**Kick-off: tracked bomb disposal robot**

Army engineers and police search teams are tendering for a small remotely driven tracked robot with an arm, a gripper and cameras. It is to pick up mines and suspect packages, so that nobody has to walk up to them. We expect to build 150 a year.

What the buyers ask:

- Pick up 6.8 kg from the ground, 0.8 m ahead of the tracks, and set it in a box beside the vehicle. Grip items up to 100 mm across.
- Climb stairs of 190 mm rise and 270 mm going. Drive at 2.5 km/h or more, with at least 30 mm under the belly.
- Fit a vehicle bay 700 mm long and 600 mm wide, with the arm taken off. Two people carry it: 40 kg at most with batteries.
- Run for 3 hours on 24 V, which suits their chargers. Batteries must change without tools.
- Hold the load and stay still when the stop button is pressed or the link is lost. The operator must keep a picture after a stop.
- Work outdoors in rain, dust and mud.
- Carry their present accessories, which clamp to a MIL-STD-1913 rail.
- The arm must come off in the field with hand tools. Tender points are given for repair by the user, so parts that wear must be reachable.

This is a premium product. Reliability counts before price, but the tender compares prices too, so tooling must pay at this volume.

We have our own machine shop, an electronics line and printers. Suppliers cover sheet metal, welding, castings, forgings, extrusions, plastic and rubber moulding, gears, heat treatment and coating.

# The design

## What the stairs and the load demand

The design mass is 29 kg, but adding up the pieces gives nearer 33 kg, so I calculate with 33.

The stairs slope at 35 degrees, and their edges lie 330 mm apart. To bridge three edges the robot needs 660 mm of track on the stairs. The slope pulls back with 33 x 9.81 x sin 35 = 186 N.

The payload weighs 67 N. With the arm level, it hangs 470 + 375 + 225 = 1,070 mm from the shoulder and asks 71 N m. The arm itself, estimated at 7.5 kg centred 0.5 m out, adds 37. The shoulder must therefore hold 108 N m.

## Long on stairs, short in the bay

A fixed track with 660 mm between axles would be 816 mm long over its cleats, too long for the bay. Flippers at the front only would give 644 mm, just short. I use four, on axles 444 mm apart. Laid out, their tip axles stand 845 mm apart. Folded inward, the two pairs stand outside the tracks with about 19 mm between their cleats, and the chassis is 613 mm long including the antenna's foot.

The turret stands over the front axle. From there the gripper reaches the ground about 950 mm ahead of the tracks; from the middle of the hull it would reach 730 mm, which is too little. The price is tipping. With full load straight ahead and flippers up, 108 N m stands against about 56 from the body. With the front flippers laid out it is 80 against 105.

## Tracks and flippers

Each side has one 5 N m gear motor and a 12 to 24 tooth chain, which give 9.5 N m at the hub. At the belt's 70.3 mm radius both sides pull 270 N, against the 186 needed. The hub turns at 110 rpm, or 2.9 km/h. The same hub drives the flipper's belt, so the flippers' belts need no motors of their own.

One shaft passes through both hubs and swings a pair of flippers. A 40 N m motor and a 16 to 32 tooth pair give 40 x 2 x 0.94 = 75 N m. Lifting half the robot takes 162 N x 0.204 m = 33 N m. If robot and load all rest on the front tips, it is 390 N x 0.2 m = 78 N m, which the motor's brake holds. A tolerance ring inside the gear slips at 100 N m, so a fall onto a flipper doesn't reach the teeth at full force.

## One gearbox for three joints

Turret, shoulder and elbow share one gearbox: a bevel pair and two spur stages, 18.3 to 1. From an 8 N m motor it gives 8 x 18.3 x 0.95³ = 126 N m at 14 deg/s. The elbow needs less than half of that, but a second gearbox would double the spares. A worm would hold by itself, but at half efficiency it would ask 62 W from a 50 W motor. I take the spur gears and a power-off brake.

The output shaft is hollow for cables. Its two bearings stand 39.5 mm apart. At the turret the arm's 108 N m tilts the shaft and loads each with 2.7 kN; at the shoulder the gear's teeth load the nearer one with about 3 kN. Both stay below the static rating, which is about 3.5 kN for the weaker bearing, but with little to spare for jolts. At the rated 126 N m the teeth already reach that rating, and at the drive's peak of 157 they pass it with 4.3 kN. The controller must cap the torque, or a stronger bearing must go in.

The wrist needs 67 N x 0.225 m = 15 N m plus the hand's weight. A worm set of 18 to 1 fits inside the slim forearm, with the worm lying along it, and gives 45. Roll has 2.5 N m, which turns the full load held up to 37 mm off centre. The camera's pan and tilt, with 0.95 and 2 N m, only move the light camera post and head.

## A grip that stays shut

Two parallelograms keep the jaws parallel up to 113 mm apart. A spindle pulls them with 600 N; when they are almost shut, the least favourable place, each jaw presses with 75 N. Rubber pads with a friction of 0.5 need 67 N to hold the load. The M6 thread locks itself, so the grip holds without power. A pneumatic gripper would need a compressor on board.

## A hull that keeps its bores in line

The flipper shafts run through both side walls, and a welded box would pull those bores out of line. The walls are therefore 6 mm plates of 6061 aluminium, pocketed to a 1.5 mm skin at the sides and doweled at the corners. Floor and deck are laser-cut 7075, 1.5 and 2 mm thick. Two milled 7075 beams take the turret's load from wall to wall. A sponge gasket under the deck is squeezed from 3 to 2 mm, down to milled stops.

## Making 150 a year

Housings, brackets and links are milled from 6061 and 7075, because casting tools wouldn't pay. Small plastic housings are milled from acetal and polycarbonate, and hoods are printed in ASA. The lower link is an extruded octagonal tube. Wheels are HDPE, which sheds mud; their tooth grooves are drilled before the rim is milled.

Two families get moulds. The belts are EPDM cured over endless aramid cords. The battery case is a deep ABS box with 2 mm walls, drafted by 0.6 degrees. The highly loaded gears are hobbed in 16MnCr5 and case-hardened; their profile shift of 0.4 keeps pinions of 12 teeth from being undercut.

Motors, bearings, chains, bevel gears, the worm wheel, cameras, radio and connectors are bought.

## Power, stop and cables

Two 12 V packs of 11.1 Ah stand in series: 24 x 11.1 = 266 Wh, or 3.8 hours at a mean of 70 W. The stop line is to drop the drive relay and cut the brake supply without any controller. Radio and cameras are to be fed ahead of that relay, so that the picture stays.

Small driver boards sit near the arm's motors. Thus only a bus cable and two power leads pass the hollow joints, instead of a bundle for every motor. Slip rings serve gripper roll and camera pan.

On the bare edges of these joints a power lead could chafe and short. A polycarbonate tube, 18 mm wide inside and glued to the next link, therefore lines the hollow shafts of turret, shoulder and elbow, and with them the bores of turret flange, shoulder post and forearm. Elsewhere on the arm, as in the joints' housings and motor plates, cables that pass bare metal wear a woven polyester sleeve.

## Assembly and repair

The side plates are built up with hubs, rails and drives, then joined to the ends. Shafts, chains, boards and floor follow, then deck and turret, the tracks, and last the arm from shoulder to camera. The inner wheels go on before each belt and the outer ones after it, so a belt changes from outside; for a main track the flippers come off first.

The arm lifts off after four bolts and two thumb screws, and unplugs itself. A battery needs its plug and one thumb screw undone; then it slides out from under a keeper.

## Check against the brief

- **Lift 6.8 kg, 0.8 m ahead:** met by the arm's drives, at 108 of 126 N m, with about 950 mm of reach, but only straight ahead with the front flippers out. Stability is to be tested, and so is the pads' grip: 75 N against the 67 needed leaves little for smooth or wet items. Twice the need asks 600 x 134 / 75 = 1,072 N at the spindle, so its drive must be stronger yet fit the neck's 22.5 mm bore, and links and pins recalculated. Wide open, the jaws press about three times as hard as when shut, so the controller must limit the force there.
- **Box beside the vehicle:** the turret turns 100 degrees each way. Full load must be drawn in to about 0.6 m; at full reach sideways the robot tips. The controller must refuse any arm or flipper move that would tip it, here or ahead; the limits have to be worked out. To be tested.
- **Grip 100 mm:** met, 113 mm.
- **Stairs:** length and pull are met; grip on the edges is to be tested.
- **Speed:** met, 2.9 km/h.
- **Clearance:** met, 38 mm under the floor's screw heads.
- **Bay:** met, 613 x 538 mm.
- **Mass:** met, with 33 kg estimated; to be weighed.
- **3 hours at 24 V:** run time isn't shown, as it allows a mean of 266 / 3 = 89 W and the 70 W are assumed; the mean must be worked out and measured. Chargers missed, as each pack has only 12 V. A charging lead, not in the model yet, is to join both in series by the plugs they use on the deck, since one on their charging sockets could short packs that are still plugged in; the need stays missed until the chargers' end voltage is checked.
- **Battery without tools, arm off with hand tools:** met.
- **Accessory rail:** the section is met, but a folding cradle leaves only 74 mm with six slots. The buyer must be asked how long and heavy the accessories are.
- **Wearing parts reachable:** met for belts, wheels and rollers, which come off from outside; missed for the track chains and the hub seals, which need arm and deck off. The floor already unscrews from under the chains, so their tension must become adjustable from there; how the seals can be changed from outside has to be worked out.
- **Stop and picture:** the track brakes hold 0.4 x 18 x 2 x 2 / 0.0703 = 410 N, against 186 on the stairs. The stop circuit, which must also act on a lost link, has yet to be drawn; then all is to be tested.
- **Rain, dust and mud:** to be tested.
- **Price:** not costed, nor is it shown that the moulds pay at 150 a year; both need quotes.

Weak spots that stay open:

- At the rated 126 N m the joint gearboxes' spur flanks are estimated above the 1,500 MPa they bear without end, so their life at full load is finite. It must be worked out for the number of lifts the buyer expects, and the gears widened if it falls short.
- The driver boards suit strokes, not lasting rated current; the brakes hold in between. How long a stroke may last must be worked out from their heating and kept by the controller.
- Chain tension is set with arm and deck off, until it can be set from below.
- The arm's joints have no hard stops, only the controller's limits. Turret, shoulder, elbow and wrist must get them, and the bearings, with little to spare for jolts, must be recalculated for the blow.

## Not yet fit to carry a mine

The model that follows has none of the changes still asked for above. Tipping limits, grip drive, hard stops, stop circuit, driver boards and the joints' gears and bearings hold up its release; chain tension, seals, run time, the accessories' size, the quotes and the chargers' end voltage must be settled before the tender.

design.py (build123d, millimetres) builds the pieces and their assembly, and ends with product, the parts list, where each made piece names the folder of its shop programs. Part 1 of 6:

FILE: design.py
"""Tracked bomb disposal robot: two tracks, four flippers, a five-axis arm with a parallel gripper, and a pan-tilt camera. It faces -x."""
import math
from contextlib import contextmanager

from build123d import *


def polar(r, angles, about=(0, 0)):
    return [(about[0] + r * math.cos(math.radians(a)), about[1] + r * math.sin(math.radians(a))) for a in angles]


def grid(us, vs):
    return [(u, v) for u in us for v in vs]


def moved(points, by):
    return [(u + by[0], v + by[1]) for u, v in points]


def profile(start, steps, bores=(), edge=0.5):
    """Half section (r, z) of a turned piece. Steps and bores are (diameter, z where it ends); outer corners get a lead-in chamfer."""
    def side(rows):
        return [(d / 2, z) for (d, end), begin in zip(rows, [start] + [z for _, z in rows]) for z in (begin, end)]
    inside = side(bores or [(0, steps[-1][1])])
    corners, points = side(steps) + inside[::-1], []
    for a, b, c in zip(corners[-1:] + corners, corners, corners[1:] + corners[:1]):
        size = min(edge, math.dist(a, b) / 2.5, math.dist(b, c) / 2.5)
        if b[0] and b not in inside[1:-1] and size > 0.29 and (b[0] - a[0]) * (c[1] - b[1]) > (b[1] - a[1]) * (c[0] - b[0]):
            points += [tuple(b[i] + (p[i] - b[i]) * size / math.dist(p, b) for i in (0, 1)) for p in (a, c)]
        else:
            points.append(b)
    return points


# ---------------------------------------------------------------- axes and pose
AXLE_X, AXLE_Z, FLIPPER_L = 222, 78, 204.4  # a flipper belt of 73 teeth
SHOULDER_Z, LINK_L, FOREARM_L = 310, 470, 375
FRONT_LEAN, REAR_LEAN = 4.5, 14.8  # flippers, backward from upright
TURRET_POSE, SHOULDER_POSE, ELBOW_POSE, WRIST_POSE, FINGER_POSE = 19.5, 11.5, -4, -9, 8

# ---------------------------------------------------------------- fits and fasteners
PITCH = {2: 0.4, 2.5: 0.45, 3: 0.5, 4: 0.7, 5: 0.8, 6: 1, 8: 1.25, 10: 1.5}
M8_FINE, M10, M10_FINE, M12_FINE, M16_FINE = (8, 1), (10, 1.5), (10, 1), (12, 1.5), (16, 1.5)  # glands, sockets and shaft nuts
PIN_D, WALL_PIN, WRIST_PIN, PIN_FIT = 4, 3, 5, 0.02
DOWEL_SEAT, DOWEL_SLIP = PIN_D - PIN_FIT, PIN_D + PIN_FIT
CLEAR = {2: 2.4, 2.5: 2.9, 3: 3.4, 4: 4.5, 5: 5.5, 6: 6.6, 8: 9}
PLAY, SQUARE_PLAY, SEAT, TIGHT = 0.04, 0.1, 0.01, 0.015  # running fit, drive squares and hexagons, m5 and N7 bearing seats
PRESS, HEX_PRESS, PLASTIC_PRESS = 0.05, 0.04, 0.09
GROMMET_D, WAY_D, HARNESS_D, PLUG_WAY_D = 8.2, 10.5, 16.5, 22  # holes for cables
GROMMETS = {GROMMET_D: (5, (2, 4, 6)), WAY_D: (9, (3.5,)), HARNESS_D: (14, (3.5,)), PLUG_WAY_D: (18, (2,))}  # bore and lengths
SMALL_SHAFT_D, FLAT = 6, 0.5  # a small motor's shaft and its flat
DIAGONALS = (45, 135, 225, 315)
FLIPPER_SQUARE = (16, 2.1)  # across flats, corner radius
HUB_HEX, GEAR_HEX, BEVEL_HEX, WRIST_HEX = 30, 15, 11, 17.2  # drive hexagons, across flats
BEARINGS = {"688": (8, 16, 5), "6001": (12, 28, 8), "6801": (12, 21, 5), "6804": (20, 32, 7),
            "6806": (30, 42, 7), "6808": (40, 52, 7), "6903": (17, 30, 7), "6904": (20, 37, 9), "6905": (25, 42, 9), "3902": (15, 28, 10), "7902": (15, 28, 7)}  # bore, outside, width

# ---------------------------------------------------------------- hull
HULL_X, HULL_Y, WALL, SKIN, SIDE_SKIN = 258, 145, 6, 2, 1.5
FLOOR_Z, FLOOR_T, DECK_Z, DECK_T = 40, 1.5, 150, 2
GASKET_T, GASKET_SQUEEZE = 3, 1  # soft closed-cell EPDM sponge, 50 kPa at this squeeze, drawn as cut
DECK_STOP, DECK_STOP_W = (5, 7.5), 2  # the deck lands on a stop to each side of every screw
UNDER_DECK = DECK_Z - DECK_T
WALL_Z0, WALL_Z1 = FLOOR_Z + FLOOR_T, UNDER_DECK - GASKET_T + GASKET_SQUEEZE
INNER_X, INNER_Y = HULL_X - WALL, HULL_Y - WALL
RIM_X, RIM_Y = (-192, -124, -42, 42, 124, 192), (-112, -48, 48, 112)
SIDE_RIM_SCREWS, END_RIM_SCREWS = grid(RIM_X, (WALL / 2 - HULL_Y, HULL_Y - WALL / 2)), grid((WALL / 2 - HULL_X, HULL_X - WALL / 2), RIM_Y)
RIM_SCREWS = SIDE_RIM_SCREWS + END_RIM_SCREWS
CORNER_Z, CORNER_DOWEL_Z = (49, 108, 124, 140), (57, 132)  # the dowels put the axle bores of both sides in line
CORNER_SCREWS = grid((WALL / 2 - HULL_X, HULL_X - WALL / 2), CORNER_Z)
UPPER_POCKETS = [(180, 247, 115, 134), (198, 247, 105, 141), (136, 164, 115, 141), (26, 120, 112, 134), (48, 118, 112, 141)]  # at both ends of a side plate
SIDE_POCKETS = [(-190, -163, 55, 101), (-151, -120, 55, 101), (-117, -71, 95.5, 109), (-106, -82, 46, 92.5), (-68, -26, 68, 109), (-43, -26, 54, 109), (-23, 23, 46, 92), (26, 43, 54, 109),
                (26, 62, 68, 109), (82, 103, 46, 109), (120, 193, 54, 109), (130, 186, 46, 109)] + [(end * a, end * b, *z) for end in (-1, 1) for a, b, *z in UPPER_POCKETS]
END_POCKETS = [(-127, -54, 53, 135), (-106, -54, 46, 141), (-16, 16, 84, 141), (-8, 16, 46, 100), (28, 127, 53, 135), (54, 106, 46, 141), (-51, -26, 84, 135), (-51, -32, 53, 100)]
FRONT_SEAM = (133, 136.2)
BEAM_X, BEAM_W, BEAM_H, BEAM_FLANGE, BEAM_WEB = (-172, -128), 10, 30, 3.5, 2  # under the turret, from wall to wall
BEAM_SCREW_Y, BEAM_BOLT_Z, BEAM_BAYS, TURRET_DRIVER_Z = (-130, 130), (123, 133), ((14, 45), (57, 124)), 139
JOIST_X, JOIST_W, JOIST_H, JOIST_SCREW_Z = (-49, 49), 6, 14, (55, 61.5)  # they stiffen the floor and carry the main board
MAIN_BOARD, MAIN_BOARD_HOLE, BOARD_T, STANDOFF_H = (108, 170), 3.2, 1.6, 4
MAIN_BOARD_SCREWS = grid(JOIST_X, (-80, 0, 80))
MAIN_PLUGS = {"left battery": (43, 25), "right battery": (43, 14), "switch": (15, 0), "rear track": (43, -58), "front track": (-43, 58), "front flipper": (-43, -64), "rear flipper": (43, 64),
              "front encoder": (-45, 36), "rear encoder": (45, -36), "arm": (35, -30), "turret": (17, -30), "front lamps": (-45, -38), "rear lamps": (45, 38), "radio": (10, 76), "tether": (-10, 76)}
RADIO, RADIO_X, RADIO_SCREWS = (70, 100, 20), 170, grid((-28, 28), (-56, 56))
SERVICE_X, SERVICE_Y, SERVICE_LAP = (-18, 106), 70, 6  # a flush hatch over fuses and plugs, under the batteries
SERVICE_SCREWS = grid((SERVICE_X[0] + 4.5, SERVICE_X[1] - 4.5), (-42, 42)) + grid((14, 74), (4.5 - SERVICE_Y, SERVICE_Y - 4.5))
SERVICE_SEAL, SERVICE_GASKET_T, SERVICE_REBATE = (8, 12), 2, 1.3  # the same sponge, from the hatch's edge

# ---------------------------------------------------------------- wheels, belts and rollers
WHEEL_R, WHEEL_W, WHEEL_TEETH, WHEEL_RIM, WHEEL_HUB, WHEEL_DISH, WHEEL_WEB = 69, 20, 44, 63, 22, 4, 4.5
WHEEL_HOLES, WHEEL_HOLE_D = polar(45, range(22, 382, 45)), 25
WHEEL_GROOVES = polar(WHEEL_R, [k * 360 / WHEEL_TEETH for k in range(WHEEL_TEETH)])
WHEEL_Y = (157, 187, 217, 247)  # inner faces of the four wheels on an axle end
TRACK_Y, FLIPPER_Y, BELT_W, BELT_T = 182, 242, 50, 2.5
TOOTH_R, GROOVE_R, RIB_W, RIB_H = 2, 2.3, 6, 5
CORD_AT, CORD_Z = (0.9, 1.6), (4, BELT_W / 2)  # a band of cords in each half of a belt
CORD_LINE = sum(CORD_AT) / 2
BELT_PITCH = 2 * math.pi * (WHEEL_R + CORD_LINE) / WHEEL_TEETH  # along the cords, about which a belt bends
CLEAT_H, CLEAT_FOOT, CLEAT_TOP, TRACK_CLEATS, FLIPPER_CLEATS = 6.5, 4.5, 2.5, 38, 20
ROLLER_R, ROAD_R, ROLLER_GAP, ROLLER_W = 27, 18.5, 5, 17
ROAD_X, ROAD_Z = (-100, -25, 25, 100), AXLE_Z - WHEEL_R + TOOTH_R + ROAD_R
IDLER_X, IDLER_Z, IDLER_SINK = 113, 141.6, 0.3  # a main track of 133 teeth, into whose tips the idlers press
ROLLER_HOLES = polar(17, range(0, 360, 45))
ROLLER_BOSS_D, ROLLER_BOSS, ROLLER_FACE, ROLLER_RIM, ROLLER_RELIEF = 21, 10, 19, 4, 2  # a boss with two bearings reaches into both rollers of a pair
ROAD_WHEEL, ROLLER = (profile(ROLLER_GAP, [(2 * r, ROLLER_GAP + ROLLER_W)], [(2 * (r - ROLLER_RIM), ROLLER_BOSS), (8, ROLLER_FACE), (2 * (r - ROLLER_RIM), ROLLER_GAP + ROLLER_W)], 0.3)
                      for r in (ROAD_R, ROLLER_R))
ROLLER_AXLE = profile(-ROLLER_FACE - 2, [(15, -ROLLER_FACE), (7.98, ROLLER_FACE)], [(0, 5), (5, ROLLER_FACE)])
RAIL_T, RAIL_Z, RAIL_BRACKET_X = 8, (17, 50), 75
RAIL_SCREW_Z, BRACKET_SCREW_Z = (27, 42), (64, 78)
BLOCK_SCREWS = [(0, -76), (0, -52)]  # tension block to hull, from the roller's axis
SLIDER_L, SLIDER_W, SLIDER_SCREWS, SLACKEN, TIGHTEN = 50, 32, grid((-35,), (-9, 9)), 4, 8
JACK_Z, JACK_IDLER, JACK_FLIPPER = 7, 68, 86  # jack bolt over the slide; its post behind the roller's axis
JACK_POST = profile(-4, [(8 + PRESS, 0), (12, JACK_Z + 5)])
FRAME_T, GUIDE_Z, GUIDE_T = 8, 2, 6
FLIPPER_FLAT = 90 + math.degrees(math.asin((WHEEL_R - ROLLER_R - TOOTH_R) / FLIPPER_L))  # from upright to lying out on the ground
FLIPPER_RANGE = (-50, 160)  # counted from there, so that both pairs can fold at once
GUIDE_SCREWS = [(72 + 29 * k, 42 - 6 * k) for k in range(4)]

# ---------------------------------------------------------------- axles and their drives
HOUSING_D, HOUSING_Y, HUB_Y, HOUSING_SCREWS = 48, 118, 100, polar(29, DIAGONALS)
AXLE_HOUSING = profile(0, [(HOUSING_D - PLAY, 27), (68, 32)], [(42 - TIGHT, 7), (39, 18), (42 - TIGHT, 32)])
SEAL_LAND, HUB_HEX_Z = 43, (57, 133)
AXLE_HUB = profile(0, [(30, 2.4), (28.6, 4), (30, 18), (30 + SEAT, SEAL_LAND), (32, 52), (38, HUB_HEX_Z[0]), (34, HUB_HEX_Z[1]), (28.6, 134.6), (29.9, 136.3)], [(23, 136.3)])
HUB_L, HUB_KEY = 136.3, (11, 12)  # middle and length of the sprocket's key
KEY_W, KEY_H, KEY_DEPTH = 6, 4, 2  # DIN 6885-3 low keys, for thin hubs
WHEEL_SPACER = profile(0, [(35, 14)], [(30.1, 14)], 0.3)
WIDE_SPACER = profile(0, [(44, 14)], [(34.1, 14)], 0.3)
FLIPPER_SPACER = profile(0, [(22, 4), (17.5, 5)], [(12.1, 5)], 0.3)
SHAFT_D = 19.95
SHAFT_END = [(SHAFT_D, 120), (16, 216), (SHAFT_D, FLIPPER_Y - 4), (19.5, FLIPPER_Y + 3.8), (12, FLIPPER_Y + 15), (7.8, FLIPPER_Y + 17.5), (10, FLIPPER_Y + 27)]
SHAFT_WAIST = [(SHAFT_D, -96), (16, 8)]
FLIPPER_SHAFT = profile(-SHAFT_END[-1][1], [(d, -z) for (d, _), (_, z) in zip(SHAFT_END[:0:-1], SHAFT_END[-2::-1])] + SHAFT_WAIST + SHAFT_END)
TRACK_CHAIN = dict(pitch=6.35, roller=3.3, inner=3.1, plate=0.85, height=6, tooth=2.8, big=24, small=12, links=60, centres=132.8, y=105.4)  # ISO 606 04C
SPROCKET_SCREW = -11  # set screw, from the teeth
MOTOR_Y, MOTOR_PLATE_T, MOTOR_SCREWS, PILLARS = 80, 6, polar(20, (0, 90, 180, 270)), grid((-20, 20), (-27.5, 27.5))
PILLAR_L = INNER_Y - MOTOR_Y - MOTOR_PLATE_T
MOTOR_SHAFT_D, MOTOR_COLLAR, MOTOR_KEYWAY = 12, 16, (4, 7.8)  # keyway: width, and reach from the axis
READER_SCREWS = [(0, -7.5), (0, 7.5)]
SHAFT_RING_Y, SHAFT_RING_D, READER_SPACER = 20, 41, 5

# ---------------------------------------------------------------- flipper gears: axle at the origin, z outward from the hull's middle
FLIPPER_M, FLIPPER_TEETH, FLIPPER_PINION_TEETH, FLIPPER_SHIFT = 2, 32, 16, 0.4
FLIPPER_CENTRES = FLIPPER_M * (FLIPPER_TEETH + FLIPPER_PINION_TEETH) / 2
FLIPPER_GEAR_Z, FLIPPER_PINION_Z, CASE_Y = (74.5, 87.5), (74.2, 87.8), 88
GEAR_BUSH_D, GEAR_BUSH_L, GEAR_JOURNAL = 23, 10, 20 - PLAY
FLIPPER_MOTOR_Y = 62
CASE_SCREWS, MOUNT_DOWELS, CASE_DOWEL = grid((13,), (-30, 30)), grid((5,), (-30, 30)), (17, 0)  # from the motor's axis
CASE_RIM_Y, CASE_PILOT_Y = 106, HOUSING_Y + 8
SLIP_D, SLIP_WAVE, SLIP_Z, SLIP_SQUEEZE = 47, 1, (76.3, 86.3), 0.08  # tolerance ring AN 47 x 10
SLIP_KEY, SLIP_KEY_DEPTH, SLIP_KEYWAY, KEY_SLIDE, SLIP_SCREW = (71, 32), 3.5, 12.8, 32, 64  # two keys DIN 6885-1 A 6 x 6: middle and length
SLIP_HUB = profile(56, [(36, 72.5), (52, FLIPPER_GEAR_Z[0]), (SLIP_D - PLAY, SLIP_Z[0] - 0.1), (SLIP_D - 2 * SLIP_WAVE, SLIP_Z[1] + 0.1), (SLIP_D - PLAY, FLIPPER_GEAR_Z[1])], [(20, FLIPPER_GEAR_Z[1])], 0.3)
FLIPPER_GEAR = profile(FLIPPER_GEAR_Z[0], [(FLIPPER_M * (FLIPPER_TEETH + 2 - 2 * FLIPPER_SHIFT), FLIPPER_GEAR_Z[1])], [(SLIP_D, FLIPPER_GEAR_Z[1])])
FLIPPER_PINION = profile(FLIPPER_MOTOR_Y + 2.5, [(GEAR_JOURNAL, FLIPPER_PINION_Z[0]), (FLIPPER_M * (FLIPPER_PINION_TEETH + 2 + 2 * FLIPPER_SHIFT), FLIPPER_PINION_Z[1]), (GEAR_JOURNAL, CASE_Y + 9.5)],
                         [(MOTOR_SHAFT_D, CASE_Y + 9.5)])

# ---------------------------------------------------------------- cameras, lamps and deck fittings
CAMERA_Z, CAMERA_H, CAMERA_SCREWS = 96, 18, grid((-21, 21), (-21, 21))
LAMP_H, LAMP_LEDS, LAMP_SCREWS = 13, [(-11.5, 0), (11.5, 0)], [(-26, 0), (26, 0)]
BEZEL_T, CAMERA_BEZEL_SCREWS, LAMP_BEZEL_SCREWS = 1, polar(23.3, (0, 90, 180, 270)), grid((-21, 21), (-11.5, 11.5))
LAMP_Y, LAMP_Z, LAMP_TOE, WEDGE_H, WEDGE_SCREWS = 92, 100, 15, 14, [(-14, -9), (-14, 9)]
LED_D, LENS_D, RING_D, RING_LEAD = 18, 17, 30, 11.5
BOX_X, BOX_Y, BOX_Z, BOX_WALL = 280, (-HULL_Y, 85), (56, 166), 6
BOX_SCREWS, REAR_LAMPS = grid((-120, 80), (61, 128)), grid((-60, 60), (102,))
SWITCH_AT, TETHER_AT = (-102, 118), (-102, 86)
ANTENNA_AT, ANTENNA_Z, ANTENNA_TOP, ANTENNA_SCREWS = (294, 120), 146, 500, [(100, 127), (109, 127)]
ANTENNA_WAY = (119, 127)
SPEAKER_AT, MICROPHONE_AT, SPEAKER_SCREWS = (0, 113), (19, 0), grid((-19.5, 19.5), (-14.5, 14.5))
BATTERY_X, BATTERY_Y, BATTERY_L, BATTERY_W, BATTERY_H, BATTERY_SLOPE, LID_T, FOOT_T, CASE_WALL = 32, 47, 212, 72, 73, 22, 4, 4, 2
DRAFT, SHUT_OFF = 0.6, 3.5  # lean of the battery case's walls and feet
LID_GASKET_T, LID_Z = 1, BATTERY_H + 0.8  # EPDM of 40 Shore A, drawn as cut
VENT_AT, VENT_SINK = (BATTERY_L / 2, 0), 0.6  # where the sprue is drilled out
BATTERY_TOP, GAUGE_HOLES = BATTERY_L - BATTERY_SLOPE, ((16.5, 3), (4, 22))  # charging socket and its lead
LID_SCREWS, BATTERY_FEET, LEAD_AT = grid((5, 65, 125, 185), (-31, 31)), [(130, 50), (160, -50)], (0, 40)
OUTER_FEET = [(BATTERY_X + x, y + math.copysign(BATTERY_Y, y)) for x, y in BATTERY_FEET[::-1]]  # each has a thumb screw
KEEPER_SCREWS = grid((146, 177, 208), (0,))  # the inner feet slide under a keeper between the packs
SOCKET_AT, PRESS_NUT_D = grid((230,), (-118, 118)), 5.4
ARM_SOCKET, ARM_SOCKET_D = (28 - AXLE_X, 0), 20  # under the turret's base
HANDLE_Y, HANDLE_Z, HANDLE_GRIP, HANDLE_FOOT, HANDLE_D, HANDLE_WALL = 120, 64, 58, 100, 25, 1.5
FOOT_SCREWS = [(0, -6), (0, 6)]
HANDLE_SCREWS = [p for foot in grid((-HANDLE_FOOT, HANDLE_FOOT), (-HANDLE_Y, HANDLE_Y)) for p in moved(FOOT_SCREWS, foot)]
REST_AT, REST_H, REST_SCREWS = (-47, 47), 115, [(-14, 0), (14, 0)]

# ---------------------------------------------------------------- joint gearbox: output along z, motor along x
JOINT_R, JOINT_L, JOINT_H, JOINT_COVER, JOINT_PLATE, CABLE_COVER = 35, 98, 52, 5, 10, 7.5
JOINT_FACE, PILOT, LIP, LINK_BORE = 58, 2, 5, 20  # the next link: its face, its seat on the shaft, the wall under its screws, and its cable way
OUTPUT_SCREWS, OUTPUT_DOWEL = polar(15, range(45, 360, 45)), (15, 0)
FINE_M, GEAR_M, GEAR_TEETH, PINION_TEETH, SHIFT, BACKLASH = 1, 2, 27, 12, 0.4, 0.06
LAY_M, MIDDLE_TEETH, BEVEL_TEETH, BEVEL_FACE = 1.25, 39, (16, 40), 8
PINION_ANGLE, LAY_ANGLE = -8, 14
PINION_AT = polar(GEAR_M * (GEAR_TEETH + PINION_TEETH) / 2, [PINION_ANGLE])[0]
LAY_AT = polar(LAY_M * (MIDDLE_TEETH + PINION_TEETH) / 2, [LAY_ANGLE], PINION_AT)[0]
MOTOR_AT, MOTOR_FACE, MOTOR_SPIGOT, BEVEL_BEARING_X = (LAY_AT[1], 23), 114, 36, 97
GEAR_Z, PINION_Z, MIDDLE_Z, LAY_Z, BEVEL_Z = (30.5, 45), (30, 44.8), (17.3, 30), (16.8, 30.5), (8.1, 16.8)
JOINT_FLOOR, LAY_FLOOR, JOINT_ROOF, JOINT_ROOM, BACK_BEARING_Z, ENCODER_ROOM = 14, 7, 46, 29, 5.5, 4
JOINT_SCREWS = polar(32, (95, 152, 208, 265)) + grid((56, 84), (-31.5, 31.5))
JOINT_DOWEL, JOINT_WAY, JOINT_SIDE_SCREWS = (70, -31), (-22, 26), grid((52, 90), (28,))
FLANGE_SCREWS = grid((-31, 31), (4, JOINT_H - 4))
GEARMOTOR_TURN = 25
GEARMOTOR_SCREWS = polar(13, range(GEARMOTOR_TURN, 360, 90))
READER_AT, JOINT_PORT, PORT_WAY = (-24, 0), (74, 33), 23.5
BACK_JOURNAL, OUTPUT_JOURNAL, PINION_JOURNAL, LAY_JOURNAL, LINK_SEAT = 25 + SEAT, 40 + SEAT, 12 - PLAY, 10 - PLAY, 40 + PLAY
OUTPUT_SHAFT = profile(0.5, [(BACK_JOURNAL, BACK_BEARING_Z + 9), (27, GEAR_Z[0]), (GEAR_M * (GEAR_TEETH + 2 - 2 * SHIFT), GEAR_Z[1]), (43, JOINT_ROOF), (OUTPUT_JOURNAL, JOINT_FACE + PILOT)],
                       [(21, JOINT_FACE + PILOT)])
PINION_SHAFT = profile(1.2, [(PINION_JOURNAL, MIDDLE_Z[0]), (17.2, PINION_Z[0]), (GEAR_M * (PINION_TEETH + 2 + 2 * SHIFT), PINION_Z[1]), (PINION_JOURNAL, JOINT_H)])
MIDDLE_GEAR = profile(MIDDLE_Z[0], [(LAY_M * (MIDDLE_TEETH + 2 - 2 * SHIFT), MIDDLE_Z[1])], [(GEAR_HEX - 0.2, MIDDLE_Z[1])], 0.3)
MIDDLE_HOLES = polar(14.5, range(30, 360, 60))
LAY_SHAFT = profile(1.2, [(LAY_JOURNAL, BEVEL_Z[0] + 0.2), (12.6, LAY_Z[0]), (LAY_M * (PINION_TEETH + 2 + 2 * SHIFT), LAY_Z[1]), (12.5, JOINT_ROOF - 1.1), (LAY_JOURNAL, JOINT_H)])
TUBE_WALL, TUBE_CORNER, TUBE_INNER_CORNER, TUBE_FLANGE = 2, 14, 12.8, 6
TUBE_BORE = (TUBE_WALL - JOINT_R, JOINT_R - TUBE_WALL, TUBE_WALL, JOINT_H - TUBE_WALL)
TUBE_X = JOINT_L + JOINT_PLATE
TUBE_L, MOTOR_COVER_L, GEARMOTOR_L = LINK_L - 2 * TUBE_X, 119, 110
DRIVER_BOARD, DRIVER_SCREWS, CARRIER_SCREWS = (56, 36), [(-24.5, 0), (24.5, 0)], [(-8, 0), (8, 0)]
DRIVER_PLUGS = {f"{name} {k}": (side * x, y) for name, x, y in (("bus", 13.8, -1), ("motor", 14.5, 9), ("encoder", 22.3, -8.8), ("camera", 22.3, -14.5)) for k, side in ((1, -1), (2, 1))}
CARRIER_BOARD = 37  # from the carrier's foot to the middle of its board

# ---------------------------------------------------------------- wrist worm gear: the worm along its own z
WORM_M, WORM_D, WORM_TEETH, WORM_BACKLASH, WORM_JOURNAL = 2, 18, 18, 0.18, 15 + SEAT
WORM_LEAD, WORM_ANGLE, WORM_CENTRES = math.pi * WORM_M, math.degrees(math.atan(WORM_M / WORM_D)), (WORM_D + WORM_M * WORM_TEETH) / 2
WORM_MESH, WORM_X, WORM_BEARING_X = 37, (27, 47), (57, 93)
WORM_WHEEL_Z, WORM_WHEEL_HUB, WORM_BORE, WORM_KEYWAY = (-7, 7), 23, 8, (90.5, 102.5, 2, 5.2)
WORM = profile(WORM_X[0], [(WORM_D + 2 * WORM_M, WORM_X[1]), (13, 55), (18.5, WORM_BEARING_X[0]), (WORM_JOURNAL, 100), (14.3, 101.1), (WORM_JOURNAL, 102.5)], [(0, 82), (WORM_BORE, 102.5)])
WORM_SPACER = profile(64, [(18, WORM_BEARING_X[1])], [(15.1, WORM_BEARING_X[1])], 0.3)
WORM_SLEEVE = profile(64, [(27.9, WORM_BEARING_X[1])], [(25, WORM_BEARING_X[1])], 0.3)

# ---------------------------------------------------------------- turret, post and lower link
BASE_H, BASE_SEAT, THUMB_X = 19, 3.5, 71
TURRET_PINS, PLUG_LUG_H, PLUG_EARS = grid((THUMB_X,), (-44.5, 44.5)), 8, grid((0,), (-19, 19))  # two pins lead the base's plug into the deck's socket
TURRET_PIN = profile(0, [(10, 7), (8, 12), (10, 15)], [(4, 10), (0, 15)], 1)  # a thumb screw holds in its groove
BASE_BOLTS, BRACKET_BOLTS = grid([x + AXLE_X for x in BEAM_X], (-51, 51)), [(61, 51), (81, 51)]
POST_Z = DECK_Z + BASE_H + JOINT_FACE
POST_H, POST_R, POST_Y, POST_DISC, POST_COVER = SHOULDER_Z - POST_Z, 34, 15, 14, 2
POST_SCREWS = polar(30.5, (5, 48, 90, 132, 175), (0, POST_H)) + grid((-29, 29), (24,))
POST_FOOT, POST_SEAT, POST_BOLTS, POST_DOWEL = 9, 45, polar(28.5, (55, 90, 125, 235, 270, 305)), (29, 0)  # the post's seat on the turret flange
FLANGE_FLOOR = 6
TURRET_FLANGE = profile(0, [(2 * POST_R, POST_FOOT), (POST_SEAT - PLAY, POST_FOOT + PILOT)], [(LINK_SEAT, PILOT), (LINK_BORE, FLANGE_FLOOR), (40, POST_FOOT + PILOT)])
LINK_Y = POST_Y + JOINT_FACE  # the back of both gearboxes
CABLE_LINER = profile(0.5, [(LINK_BORE, JOINT_FACE + POST_DISC + 1)], [(LINK_BORE - 2, JOINT_FACE + POST_DISC + 1)])  # from the output shaft's back end through the next link
RAIL_SCREWS, JUNCTION_SCREWS = grid((14, 238), (JOINT_H / 2,)), grid((86, 156), (-14,))  # on the link tube
JUNCTION, JUNCTION_H, JUNCTION_BASE = (80, 162, -40, 4), 31, 1.5
LINK_BOARD, JUNCTION_WAYS = (121, -18, -24), grid((110, 132), (-11,))  # the driver of shoulder and elbow lies in the junction box
RAIL_SECTION = [(4.5, 3), (4.5, 0), (7.85, 0), (7.85, 3.6), (10.6, 6.35), (10.6, 6.85), (8.05, 9.4)]  # half of a MIL-STD-1913 rail, hollow underneath
RAIL_X, RAIL_TOP, RAIL_SLOT_DEPTH = (6, TUBE_L - 8), JOINT_R + RAIL_SECTION[-1][1], 3
CRADLE_W, CRADLE_T, CRADLE_TOP, CRADLE_SEAT, CRADLE_Y = 20.6, 3, 64, 50.5, 54.4  # the cradle folds on a tool and is clamped there
CRADLE_X, CRADLE_Z, CRADLE_PLUG = (26, 172), ((JOINT_H - CRADLE_W) / 2, (JOINT_H + CRADLE_W) / 2), (CRADLE_Y, JOINT_H / 2)
CRADLE_ARM_Z = (CRADLE_Z[0] + 0.1, CRADLE_Z[1] - 0.1)  # the folding arms run free between the stays
CRADLE_HINGE, CRADLE_CLAMP, STAY_PIN, CRADLE_FOLD = (164, CRADLE_Y), (100, CRADLE_Y), (120, 96), 15
CRADLE_SCREWS, SHOE_PINS, SENSOR_THREAD, SENSOR_L = grid((112, 146), (JOINT_H / 2,)), [(42, 104), (60, 108)], (12, 1), 45
DUST_CAP_AT = (82, 95, 20)  # it hangs on its lanyard while the cradle is plugged in

# ---------------------------------------------------------------- forearm: elbow at the origin, wrist toward -x
FORE_Y, FORE_COVER, FORE_STRIP, FORE_R, FORE_TOP = (-21, POST_Y), 2.5, 6, 35, 18
WRIST_AT, WRIST_Y = (-FOREARM_L, 11), -4
FORE_RIBS = (-48, -118, -188)
FORE_STRIP_SCREWS = grid(FORE_RIBS, (-14, 7))
FORE_SCREWS = polar(31.5, (-115, -60, 0, 75)) + [(-262, 14.5), (-399, -28), *polar(25, (60, 150), WRIST_AT)]
FORE_BOARDS, SADDLE_SCREWS, FORE_SOCKET = grid((-83, -153), (-8.5,)), grid((-68, -31), (29,)), (-255, WRIST_Y)
STRIP_Z, BOARD_LID_X = (-19, 11), (FORE_RIBS[-1] - 7, -36)
HAND_FUSE_X, HAND_FUSE_AT = (-228, -212), (-17, 12)
WORM_BLOCK, WORM_BLOCK_X, BLOCK_CORNERS, WORM_BLOCK_SCREWS = 16.5, 55, grid((-13.5, 13.5), (-13.5, 13.5)), grid((68, 84), (-13, 13))
WORM_BLOCK_DOWELS = grid((60,), (-12.5, 12.5))
WORM_LEDGE, WORM_LEDGE_H = 87, 1.5  # the block stands on a thicker floor, which carries its dowels and screws: its end and height
WRIST_CAP_H, WRIST_CAP_SCREWS, WRIST_WAY = 9, [(-399, -8), (-362, 33)], (-338, 8)
WRIST_FLANGE_Z, WRIST_FLANGE_D, WRIST_ARM_W, WRIST_BEARING_Z = (-29, -24), 36, 11, (-19, 11.5)
WRIST_SHAFT = profile(WRIST_FLANGE_Z[0], [(80, WRIST_FLANGE_Z[1]), (WRIST_FLANGE_D - 0.4, -19.5), (24, WRIST_BEARING_Z[0]), (20 + SEAT, WORM_WHEEL_Z[0]), (19.6, WRIST_BEARING_Z[1]),
                                         (17 + SEAT, 18.5), (16.2, 19.6), (17, 20.8)], [(8, 20.8)], 0.3)
WRIST_SCREWS, WRIST_SCREW_L, WRIST_DOWELS = [(-8, 8), (8, 8), (0, -34)], 20, [(0, 10), (0, -25)]  # the dowels carry the torque

# ---------------------------------------------------------------- hand: roll axis along x
HAND_Y, HAND_Z, HAND_R, HAND_X, HAND_PLATE, HAND_END = -55, 13, 27, (-25, 22), 4, 96
ROLL_TEETH, ROLL_PINION_TEETH, ROLL_ANGLE = 19, 18, 135  # module 1
ROLL_AT = polar((ROLL_TEETH + ROLL_PINION_TEETH) / 2, [ROLL_ANGLE])[0]
SMALL_MOTOR_SCREWS, HAND_SCREWS, HAND_CARRIER, HAND_WAY = [(-8.5, 0), (8.5, 0)], [(22, 22), (-22, -22)], (2, -19), (18, -4)
NECK_JOURNAL, NECK_BUSH_X = 9.98, 8.9  # the neck's tail runs in a flanged bush
NECK = profile(-64, [(34, HAND_X[0]), (30 + SEAT, HAND_X[0] + 7), (29.9, 2), (12.5, 2.7), (NECK_JOURNAL, 18), (9.6, 19.1), (NECK_JOURNAL, 20.5)], [(22.5, -1), (5.2, 20.5)])
NECK_FLAT, ROLL_GEAR_X, NECK_RING_T, NECK_RING_SCREWS = 1, 10, 1.5, grid((-20.5, 20.5), (-20.5, 20.5))
SPINDLE_L, SPINDLE_CLIP = 68, 63.1  # a clip on the spindle stops the nut when the jaws are wide open
ROLL_GEAR = profile(0, [(12.5, 1), (ROLL_TEETH + 2, 8)], [(10 - 2 * NECK_FLAT, 8)], 0.3)
ROLL_BUSH_D, ROLL_BUSH_L, ROLL_BUSH_X, ROLL_ROOM = 10, 5, (5.5, 18.8), 24  # the pinion runs in a bush on each side of its teeth
ROLL_PINION_X, ROLL_JOURNAL = (11, 18.3), 7.98
ROLL_PINION = profile(ROLL_BUSH_X[0], [(ROLL_JOURNAL, ROLL_PINION_X[0]), (ROLL_PINION_TEETH + 2, ROLL_PINION_X[1]), (ROLL_JOURNAL, 22.9)], [(SMALL_SHAFT_D - 2 * FLAT, 22.9)], 0.3)
NECK_SCREWS, PALM_X, PALM_SCREWS = polar(14.2, (30, 150, 210, 330)), (-78, -64), grid((-71,), (-24, 24))
PALM_Z, PALM_T, FINGER_T, LINK_W, MOTOR_PILOT = 10.5, 3, 12, 10, 10
OUTER_PIVOT, INNER_PIVOT, FINGER_LINK, PUSH_AT, PUSH_LINK, NUT_PIN = (-76, 52), (-89, 38), 120, 62, 56, 12
JAW_X, JAW_Y, JAW_Z, PAD_T, OPENING = (-43, 11), (-26, -13), 13, 2, 113  # from the finger's inner pin
JAW_SCREWS = grid((-34, -12), (-20,))  # they blank off the holes for jaw tools
LONG_PIN, SHORT_PIN = (profile(-grip - 2.2, [(4 - PLAY, -grip - 0.8), (3.2, -grip - 0.1), (4 - PLAY, 0), (7, 2)]) for grip in (2 * (PALM_Z + PALM_T), 2 * PALM_Z - 0.4))
POD_W, POD_FACE_H, POD_CORNER, POD_FACE_T, POD_LED, POD_LENS = 21, 64, 12, 4, (0, -16), (0, -42)  # from the pod's top
POD_BACK, POD_SCREWS = 6, grid((-17.5, 17.5), (-15, -58))
TOP_POD_X, TOP_POD_Z, TOP_POD_SCREWS, POD_ROOF_SCREWS = (-19, 22), 96, grid((-12, 9), (-24, 24)), grid((12, 29), (0,))
SIDE_POD_X, SIDE_POD_Y, SIDE_POD_Z, TOOL_Z, BRIDGE_SCREWS = (-31, 21), -75, (-34, 76), -13, grid((-12, 2), (8,))
KNOB_AT, BUTTON_AT, POD_PLUG, POD_SOCKET, POD_WAY = (-8, TOOL_Z), (-5, 38), -38, -18, (13, 5, 18)

# ---------------------------------------------------------------- pan-tilt camera: pan axis along z, over the forearm
PAN_AT, SADDLE_X, SADDLE_TOP, SADDLE_WAY = (-40, -14), (-78, -22), 57, (-14, 46)
MAST_X, MAST_Y, MAST_Z, MAST_FLOOR, MAST_FRONT = 22, (-61, 22), (58, 132), 78, -16.5
PAN_TEETH, PAN_BORE, SHELF_Z = 30, 11.9, (90, 96)  # module 1
PAN_MOTOR_SCREWS, SHELF_SCREWS = grid((-25, 8), (-9, 9)), grid((-2.5, 3.7), (93,))
HOOD_SCREWS, HATCH_SCREWS, BARREL_SCREWS = grid((-50.5, -9.5), (86, 128)), grid((-56.5, 17.5), (66, 92, 116)), grid((-18, 18), (-57, 18))
HOOD_BREATHER = (-18, 100)  # a screw in the side of the hood shuts its breather hole
PAN_SPINDLE = profile(41, [(14 + PRESS, SADDLE_TOP), (15, 58.5), (12 + SEAT, MAST_FLOOR), (PAN_BORE + PRESS, 88)], [(5.2, 88)], 0.3)
PAN_GEAR = profile(0, [(14.5, 2), (PAN_TEETH + 2, 10)], [(PAN_BORE, 10)], 0.3)
PAN_PINION = profile(4, [(PAN_TEETH + 2, 11)], [(SMALL_SHAFT_D - 2 * FLAT, 11)], 0.3)
TILT_Z, BARREL_Y, BARREL_SEAM, BARREL_WALL, BARREL_TOP, CAP_FOOT_SCREW = 152, 45, -42, (27, 31), 174, (0, 66)
TILT_MOTOR_SCREWS, CAP_SCREWS, HUB_SCREWS = polar(11, (0, 180)), grid((-12, 12), (TILT_Z - 16,)) + [(0, TILT_Z + 18)], polar(10, (90, 210, 330))
TILT_BEARING_Y, TILT_RING_T, TILT_RING_SCREWS, TILT_SET_SCREW = BARREL_Y - 7, 1.5, grid((-18.5, 18.5), (TILT_Z - 15, TILT_Z + 7.5)), BARREL_Y + 3.5
TILT_HUB = profile(35, [(20, TILT_BEARING_Y - 1.3), (19, TILT_BEARING_Y), (20 + SEAT, BARREL_Y), (23.5, BARREL_Y + 1), (28, BARREL_Y + 6)], [(SMALL_SHAFT_D - 2 * FLAT, BARREL_Y + 6)], 0.4)
HEAD_X, HEAD_Y, HEAD_Z, HEAD_ROOF = (-73, 35), (BARREL_Y + 6, 100), (113, 168), 6
HEAD_SCREWS, ZOOM_AT, ZOOM_SCREWS = grid((-68.5, 30.5), (117.5, 163.5)), (77, 140), grid((-36, 12), (140,))
LIGHT_X, LIGHT_Y, LIGHT_H, LIGHT_AT = (-50, 12), (HEAD_Y[0], 102), 51, (76, 25)
POST_WAY, HEAD_WAY, LIGHT_WAY = (0, 120), (-55, 123), (-25, 76)
HEAD_CHEEK_T, CHEEK_BLOCK, CHEEK_SCREWS = 1.6, (-59, -33, 132, 156), HEAD_SCREWS + grid((-38, -17), (164.5,)) + grid((-63,), (138, 157))
LIGHT_SCREWS, LIGHT_WINDOW, HEAD_BEZEL_SCREWS = [(-46, 76), (-12, 58), (-12, 95)], (19, 21, 1.2), grid((-13, 13), (-20.5, 20.5))


# ================================================================ sketches and features
WAYS = {"X": Vector(1, 0, 0), "Y": Vector(0, 1, 0), "Z": Vector(0, 0, 1)}


def spot(axis, level, at):
    """A point given by its level on an axis and its two other coordinates."""
    return Vector(*at[:"XYZ".index(axis)], level, *at["XYZ".index(axis):])


def on(way, level, at=(0, 0)):
    """A place whose z points along a way such as "-Y"."""
    turn = {"+Z": (0, 0, 0), "-Z": (180, 0, 0), "+Y": (-90, 0, 0), "-Y": (90, 0, 0), "+X": (0, 90, 90), "-X": (0, -90, 90)}[way]
    return Pos(spot(way[1], level, at)) * Rot(*turn)


def rect(u0, u1, v0, v1, r=0, corner=0):
    with BuildSketch() as sketch:
        with Locations(((u0 + u1) / 2, (v0 + v1) / 2)):
            Rectangle(abs(u1 - u0), abs(v1 - v0))
        if corner:
            chamfer(sketch.vertices(), corner)
        if r:
            fillet(sketch.vertices(), r)
    return sketch.sketch


def square(size, play=0):
    half = (size[0] - play) / 2
    return rect(-half, half, -half, half, size[1])


def discs(d, points=((0, 0),), bore=0):
    with BuildSketch() as sketch:
        with Locations(*points):
            Circle(d / 2)
            if bore:
                Circle(bore / 2, mode=Mode.SUBTRACT)
    return sketch.sketch


def polygon(points, r=0):
    if sum(a[0] * b[1] - a[1] * b[0] for a, b in zip(points, points[1:] + points[:1])) < 0:
        points = points[::-1]
    with BuildSketch() as sketch:
        Polygon(*points, align=None)
        if r:
            fillet(sketch.vertices(), r)
    return sketch.sketch


def hexagon(flats):
    return polygon(polar(flats / math.sqrt(3), range(0, 360, 60)))


def wraps(circles):
    """For circles (u, v, r) in anticlockwise order: the angles between which a taut band lies on each."""
    leave = [math.degrees(math.atan2(b[1] - a[1], b[0] - a[0]) - math.acos((a[2] - b[2]) / math.dist(a[:2], b[:2]))) for a, b in zip(circles, circles[1:] + circles[:1])]
    return [(a, a + (b - a) % 360) for a, b in zip(leave[-1:] + leave, leave)]


def band(circles, grow=0):
    arcs = [polar(r + grow, (a, (a + b) / 2, b), (u, v)) for (u, v, r), (a, b) in zip(circles, wraps(circles))]
    with BuildSketch() as sketch:
        with BuildLine():
            for arc, following in zip(arcs, arcs[1:] + arcs[:1]):
                ThreePointArc(*arc)
                Line(arc[2], following[0])
        make_face()
    return sketch.sketch


def slot(a, b, width):
    return band([(*a, width / 2), (*b, width / 2)])


def blend(*shapes, less=(), r=0):
    """Shapes joined, others taken away, and the corners that remain rounded."""
    with BuildSketch() as sketch:
        for shape in shapes:
            add(shape)
        for shape in less:
            add(shape, mode=Mode.SUBTRACT)
        if r:
            def sharp(v):
                ways = [e.tangent_at(t) for e in sketch.edges() for t in (0, 1) if (e @ t - Vector(v)).length < 1e-4]
                return abs(ways[0].dot(ways[1])) < 0.999
            fillet([v for v in sketch.vertices() if sharp(v)], r)
    return sketch.sketch


def pad(axis, start, end, *shapes, mode=Mode.ADD, draft=0):
    """Extrudes shapes along an axis. They are drawn in the two other coordinates."""
    with BuildSketch({"X": Plane.YZ.offset(start), "Y": Plane.XZ.offset(-start), "Z": Plane.XY.offset(start)}[axis]) as sketch:
        for shape in shapes:
            add(shape)
    extrude(sketch.sketch, amount=abs(end - start), dir=WAYS[axis] * math.copysign(1, end - start), taper=draft, mode=mode)


def pocket(axis, start, end, *shapes):
    pad(axis, start, end, *shapes, mode=Mode.SUBTRACT)


def holes(axis, face, end, points, d, mouth=0):
    """Holes from a face; mouth is the diameter of a 90 degree countersink or lead-in."""
    pocket(axis, face, end, discs(d, points))
    if mouth:
        with Locations(*[on(("+" if end > face else "-") + axis, face, p) for p in points]):
            Cone(mouth / 2, d / 2, (mouth - d) / 2, align=(Align.CENTER, Align.CENTER, Align.MIN), mode=Mode.SUBTRACT)


def seat(axis, face, end, at, d):
    holes(axis, face, end, [at], d, d + 1)


def countersunk(axis, face, end, points, m):
    holes(axis, face, end, points, CLEAR[m], 2.24 * m)


def counterbored(axis, face, floor, end, points, m):
    holes(axis, face, floor, points, {2: 4.4, 3: 6.2, 4: 8.2, 5: 9.5}[m])
    holes(axis, floor, end, points, CLEAR[m])


def turned(points):
    with BuildSketch(Plane.XZ) as sketch:
        add(polygon(points))
    revolve(sketch.sketch, Axis.Z)


def tooth_gap(module, count, shift=0, backlash=BACKLASH, tip=1.05):
    """One gap of an involute gear, 20 degrees, on +x."""
    pressure, pitch = math.radians(20), module * count / 2
    base, over, root = pitch * math.cos(pressure), pitch + module * (tip + shift), pitch - module * (1.25 - shift)

    def half(r):
        angle = math.acos(min(1, base / r))
        thick = module * (math.pi / 2 + 2 * shift * math.tan(pressure)) - backlash
        return 180 / count - math.degrees(thick / 2 / pitch + math.tan(pressure) - pressure - math.tan(angle) + angle)
    foot = max(base, root)
    with BuildSketch() as gap:
        with BuildLine():
            for side in (-1, 1):
                flank = [polar(r, [side * half(r)])[0] for r in (root, foot, (foot + over) / 2, over)]
                ThreePointArc(*flank[1:])
                if foot > root:
                    Line(*flank[:2])
            for r in (root, over):
                ThreePointArc(*polar(r, (-half(r), 0, half(r))))
        make_face()
    return gap.sketch


def tooth_gaps(module, count, **form):
    """All gaps, with a tooth on +x."""
    gap = tooth_gap(module, count, **form)
    with BuildSketch() as gaps:
        with PolarLocations(0, count, 180 / count):
            add(gap)
    return gaps.sketch


def hobbed(start, end, module, count, shift=0):
    pocket("Z", start, end, tooth_gaps(module, count, shift=shift))


def flatted(d, flat=FLAT):
    """The section of a shaft with a flat toward +x."""
    return blend(discs(d), less=[rect(d / 2 - flat, d, -d, d)])


def flats(start, end, section):
    """Mills a shaft down to a square or a hexagon."""
    pocket("Z", start, end, blend(discs(60), less=[section]))


def link_seat(axis, face, end, at):
    """Where a link sits on a joint's output shaft: pilot, cable way, screw holes and dowel."""
    floor = face + math.copysign(PILOT, end - face)
    seat(axis, face, floor, at, LINK_SEAT)
    holes(axis, floor, end, [at], LINK_BORE)
    holes(axis, floor, end, moved(OUTPUT_SCREWS, at), CLEAR[5])
    seat(axis, floor, end, moved([OUTPUT_DOWEL], at)[0], DOWEL_SLIP)


def board_relief(room, at):
    """The room under a driver board, which rests only on a land round each screw."""
    lands = [slot((x, y), (x + 20 * math.copysign(1, x - at[0]), y), 5.4) for x, y in moved(DRIVER_SCREWS, at)]
    return blend(room, less=lands, r=3.3)

# ================================================================ hull
MOTORS_X = (AXLE_X - TRACK_CHAIN["centres"], FLIPPER_CENTRES - AXLE_X)


def deck_stops(points, way, play=0):
    """Way: the direction of the wall, in degrees."""
    return [slot(*[polar(r, [angle], at)[0] for r in DECK_STOP], DECK_STOP_W + play) for at in points for angle in (way, way + 180)]


def side_plate(beams):
    """The outer face lies on y = 0. The two plates differ only in the holes for the deck beams."""
    with BuildPart() as plate:
        pad("Y", 0, -WALL, rect(-HULL_X, HULL_X, WALL_Z0, WALL_Z1))
        pad("Z", WALL_Z1, UNDER_DECK, *deck_stops(grid(RIM_X, [-WALL / 2]), 0))
        pocket("Y", -WALL, -SIDE_SKIN, *[rect(*p, 6.5) for p in SIDE_POCKETS])
        for end in (-1, 1):
            seat("Y", 0, -WALL, (end * AXLE_X, AXLE_Z), HOUSING_D)
            holes("Y", 0, -WALL, moved(HOUSING_SCREWS, (end * AXLE_X, AXLE_Z)), 4)
            holes("Y", 0, -WALL, grid([end * RAIL_BRACKET_X], BRACKET_SCREW_Z) + moved(BLOCK_SCREWS, (end * IDLER_X, IDLER_Z)), CLEAR[5])
        holes("Y", 0, -WALL, moved(PILLARS, (MOTORS_X[0], AXLE_Z)), 5)
        holes("Y", 0, -WALL, moved(CASE_SCREWS, (MOTORS_X[1], AXLE_Z)), CLEAR[5])
        seat("Y", -WALL, 0, *moved([CASE_DOWEL], (MOTORS_X[1], AXLE_Z)), DOWEL_SLIP)
        for at in grid((WALL / 2 - HULL_X, HULL_X - WALL / 2), CORNER_DOWEL_Z):
            seat("Y", -WALL, 0, at, WALL_PIN + PIN_FIT)
        holes("Y", 0, -WALL, grid(beams, BEAM_BOLT_Z), CLEAR[5])
        holes("Y", 0, -WALL, CORNER_SCREWS + grid(JOIST_X, JOIST_SCREW_Z), CLEAR[3])
        holes("Y", 0, -WALL, moved(SPEAKER_SCREWS, SPEAKER_AT), 3)
        holes("Y", 0, -WALL, [SPEAKER_AT], GROMMET_D)
        for z, depth in ((WALL_Z0, 9), (WALL_Z1, -9)):
            holes("Z", z, z + depth, grid(RIM_X, [-WALL / 2]), 3)
    return plate.part


def make_right_side_plate():
    return side_plate(BEAM_X)


def make_left_side_plate():
    return side_plate([-x for x in BEAM_X])


def end_plate():
    """What both end plates share. The outer face lies on x = 0."""
    pad("X", 0, -WALL, rect(-INNER_Y, INNER_Y, WALL_Z0, WALL_Z1))
    pad("Z", WALL_Z1, UNDER_DECK, *deck_stops(grid([-WALL / 2], RIM_Y), 90))
    pocket("X", -WALL, -SKIN, *[rect(*p, 6.5) for p in END_POCKETS])
    holes("X", -WALL, 0, [(v - SHAFT_RING_Y, AXLE_Z) for _, v in READER_SCREWS], 2)
    for z, depth in ((WALL_Z0, 9), (WALL_Z1, -9)):
        holes("Z", z, z + depth, grid([-WALL / 2], RIM_Y), 3)
    for side in (-1, 1):
        holes("Y", side * INNER_Y, side * (INNER_Y - 9), grid([-WALL / 2], CORNER_Z), 3)
        for z in CORNER_DOWEL_Z:
            seat("Y", side * INNER_Y, side * (INNER_Y - 8), (-WALL / 2, z), WALL_PIN - PIN_FIT)


def make_front_plate():
    with BuildPart() as plate:
        end_plate()
        pocket("X", 0, -0.5, rect(-HULL_Y, HULL_Y, *FRONT_SEAM))
        holes("X", 0, -WALL, moved(CAMERA_SCREWS, (0, CAMERA_Z)), 3)
        holes("X", 0, -WALL, [(side * (LAMP_Y + u), LAMP_Z + v) for side in (-1, 1) for u, v in WEDGE_SCREWS], CLEAR[3])
        holes("X", 0, -WALL, [(0, CAMERA_Z), *grid((-LAMP_Y, LAMP_Y), [LAMP_Z])], GROMMET_D)
    return plate.part


def make_rear_plate():
    with BuildPart() as plate:
        end_plate()
        holes("X", 0, -WALL, BOX_SCREWS + ANTENNA_SCREWS, CLEAR[4])
        holes("X", 0, -WALL, [(0, CAMERA_Z), SWITCH_AT], PLUG_WAY_D)
        holes("X", 0, -WALL, [ANTENNA_WAY, *REAR_LAMPS], GROMMET_D)
    return plate.part


def make_floor():
    with BuildPart() as floor:
        pad("Z", 0, FLOOR_T, rect(-HULL_X, HULL_X, -HULL_Y, HULL_Y, 2))
        holes("Z", 0, FLOOR_T, RIM_SCREWS, CLEAR[3])
    return floor.part


def make_floor_joist():
    top, post = WALL_Z0 + JOIST_H, INNER_Y - 11
    with BuildPart() as joist:
        pad("X", -JOIST_W / 2, JOIST_W / 2, blend(rect(-INNER_Y, INNER_Y, WALL_Z0, JOIST_SCREW_Z[1] + 3.5), less=[rect(-post, post, top, 90, 6.5)]))
        holes("X", JOIST_W / 2, -JOIST_W / 2, [(y, WALL_Z0 + JOIST_H / 2) for y in range(-120, 121, 10) if y % 80], 7)
        holes("Z", top, top - 9, [(0, y) for _, y in MAIN_BOARD_SCREWS[:3]], 3)
        for side in (-1, 1):
            holes("Y", side * INNER_Y, side * (INNER_Y - 8.5), grid([0], JOIST_SCREW_Z), 3)
    return joist.part


def make_hull_gasket():
    with BuildPart() as gasket:
        pad("Z", 0, GASKET_T, rect(-HULL_X, HULL_X, -HULL_Y, HULL_Y, 2))
        pocket("Z", 0, GASKET_T, rect(-INNER_X, INNER_X, -INNER_Y, INNER_Y, 2))
        pocket("Z", 0, GASKET_T, discs(3.2, RIM_SCREWS), *deck_stops(SIDE_RIM_SCREWS, 0, 0.2), *deck_stops(END_RIM_SCREWS, 90, 0.2))
    return gasket.part


def service_outline(inset=0):
    return rect(SERVICE_X[0] + inset, SERVICE_X[1] - inset, inset - SERVICE_Y, SERVICE_Y - inset, 20 - inset)


def make_deck():
    with BuildPart() as deck:
        pad("Z", 0, DECK_T, rect(-HULL_X, HULL_X, -HULL_Y, HULL_Y, 2))
        holes("Z", 0, DECK_T, RIM_SCREWS, CLEAR[3])
        countersunk("Z", DECK_T, 0, grid(BEAM_X, BEAM_SCREW_Y) + moved(RADIO_SCREWS, (RADIO_X, 0)), 3)
        countersunk("Z", 0, DECK_T, KEEPER_SCREWS, 3)
        holes("Z", 0, DECK_T, moved(TURRET_PINS, (-AXLE_X, 0)), CLEAR[4])
        holes("Z", 0, DECK_T, moved(BASE_BOLTS, (-AXLE_X, 0)) + HANDLE_SCREWS + moved(REST_SCREWS, REST_AT), CLEAR[5])
        holes("Z", 0, DECK_T, OUTER_FEET, PRESS_NUT_D)
        pocket("Z", 0, DECK_T, service_outline(-0.3))
        holes("Z", 0, DECK_T, SOCKET_AT, HARNESS_D)
        holes("Z", 0, DECK_T, [ARM_SOCKET], ARM_SOCKET_D + 0.5)
    return deck.part


def make_service_frame():
    """Bonded under the deck. The hatch lands on its face, and its tapped holes are blind."""
    with BuildPart() as frame:
        pad("Z", 0, -1.5, service_outline(-SERVICE_LAP))
        pad("Z", 0, -2.8, blend(service_outline(6), discs(8, SERVICE_SCREWS), r=3.3))
        pad("Z", 0, -9, discs(6.5, SERVICE_SCREWS))
        pocket("Z", 0, -SERVICE_REBATE, service_outline(SERVICE_SEAL[0]))
        pocket("Z", 0, -9, service_outline(SERVICE_SEAL[1]))
        holes("Z", 0, -5.5, SERVICE_SCREWS, 3)
    return frame.part


def make_service_gasket():
    with BuildPart() as gasket:
        pad("Z", 0, SERVICE_GASKET_T, blend(service_outline(SERVICE_SEAL[0] + 0.1), less=[service_outline(SERVICE_SEAL[1])]))
    return gasket.part


def make_service_hatch():
    with BuildPart() as hatch:
        pad("Z", 0, DECK_T, service_outline())
        countersunk("Z", DECK_T, 0, SERVICE_SCREWS, 3)
    return hatch.part


def make_deck_beam():
    """An I section, solid at its bolts."""
    with BuildPart() as beam:
        pad("X", -BEAM_W / 2, BEAM_W / 2, rect(-INNER_Y, INNER_Y, -BEAM_H, 0))
        for side in (-1, 1):
            pocket("X", side * BEAM_W / 2, side * BEAM_WEB / 2, *[rect(end * a, end * b, BEAM_FLANGE - BEAM_H, -BEAM_FLANGE, 6.5) for a, b in BEAM_BAYS for end in (-1, 1)])
            holes("Y", side * INNER_Y, side * (INNER_Y - 13), [(0, z - UNDER_DECK) for z in BEAM_BOLT_Z], 5)
        holes("X", BEAM_W / 2, -BEAM_W / 2, moved(CARRIER_SCREWS, (0, TURRET_DRIVER_Z - UNDER_DECK)), 3)
        holes("Z", 0, -8, grid([0], BEAM_SCREW_Y), 3)
        holes("Z", 0, -16, [(0, y) for _, y in BASE_BOLTS[:2]], 5)
    return beam.part


def make_main_board():
    with BuildPart() as board:
        pad("Z", 0, BOARD_T, rect(-MAIN_BOARD[0] / 2, MAIN_BOARD[0] / 2, -MAIN_BOARD[1] / 2, MAIN_BOARD[1] / 2))
        holes("Z", 0, BOARD_T, MAIN_BOARD_SCREWS, MAIN_BOARD_HOLE)
    return board.part


# ================================================================ axles and running gear
def revolved(points):
    with BuildPart() as piece:
        turned(points)
    return piece.part


def key_seat(radius, z, length, depth=KEY_DEPTH):
    pocket("X", radius, radius - math.copysign(depth, radius), slot((0, z - (length - KEY_W) / 2), (0, z + (length - KEY_W) / 2), KEY_W))


def keyway(bore, start, end):
    pocket("Z", start, end, rect(0, bore / 2 + KEY_H - KEY_DEPTH + 0.2, -KEY_W / 2, KEY_W / 2))


def make_axle_housing():
    with BuildPart() as housing:
        turned(AXLE_HOUSING)
        holes("Z", 32, 27, HOUSING_SCREWS, CLEAR[4])
    return housing.part


def make_axle_hub():
    with BuildPart() as hub:
        turned(AXLE_HUB)
        key_seat(15, *HUB_KEY)
        flats(*HUB_HEX_Z, hexagon(HUB_HEX))
    return hub.part


def make_hub_collar():
    with BuildPart() as collar:
        turned(WHEEL_SPACER)
    return collar.part


def make_wheel_spacer():
    with BuildPart() as spacer:
        turned(WIDE_SPACER)
    return spacer.part


def make_flipper_spacer():
    with BuildPart() as spacer:
        turned(FLIPPER_SPACER)
    return spacer.part


def make_flipper_shaft():
    with BuildPart() as shaft:
        turned(FLIPPER_SHAFT)
        for end in (-1, 1):
            flats(end * SHAFT_END[2][1], end * SHAFT_END[3][1], square((FLIPPER_SQUARE[0], 0), SQUARE_PLAY))
            key_seat(end * 10, SLIP_KEY[0] - KEY_SLIDE / 2, SLIP_KEY[1] + KEY_SLIDE, SLIP_KEY_DEPTH)  # long enough for the key to slide under the hub
    return shaft.part


def make_motor_mount():
    with BuildPart() as mount:
        pad("Z", 0, MOTOR_PLATE_T, rect(-28, 28, -33, 33, 6))
        seat("Z", MOTOR_PLATE_T, 0, (0, 0), 32)
        countersunk("Z", MOTOR_PLATE_T, 0, MOTOR_SCREWS, 4)
        pocket("Z", 0, MOTOR_PLATE_T, *[slot((x - 2, y), (x + 2, y), CLEAR[5]) for x, y in PILLARS])  # chain tension
    return mount.part


def mount_posts(at=(0, 0)):
    return [slot(*moved(pair, at), 10) for pair in zip(MOUNT_DOWELS, CASE_SCREWS)]


def make_flipper_motor_mount():
    """Its two posts stand on the gear case, each on a dowel."""
    top = CASE_Y - FLIPPER_MOTOR_Y
    with BuildPart() as mount:
        pad("Z", 0, MOTOR_PLATE_T, blend(discs(52), rect(-3, 17, -35, 35, 5), r=4.2))
        pad("Z", 0, top, *mount_posts())
        pad("Z", 0, GEAR_BUSH_L + 2, discs(27.5))
        seat("Z", 0, 2, (0, 0), 32)
        seat("Z", GEAR_BUSH_L + 2, 2, (0, 0), GEAR_BUSH_D)
        countersunk("Z", MOTOR_PLATE_T, 0, MOTOR_SCREWS, 4)
        holes("Z", top, 0, CASE_SCREWS, 5)
        for at in MOUNT_DOWELS:
            seat("Z", top, top - 8, at, DOWEL_SEAT)
    return mount.part
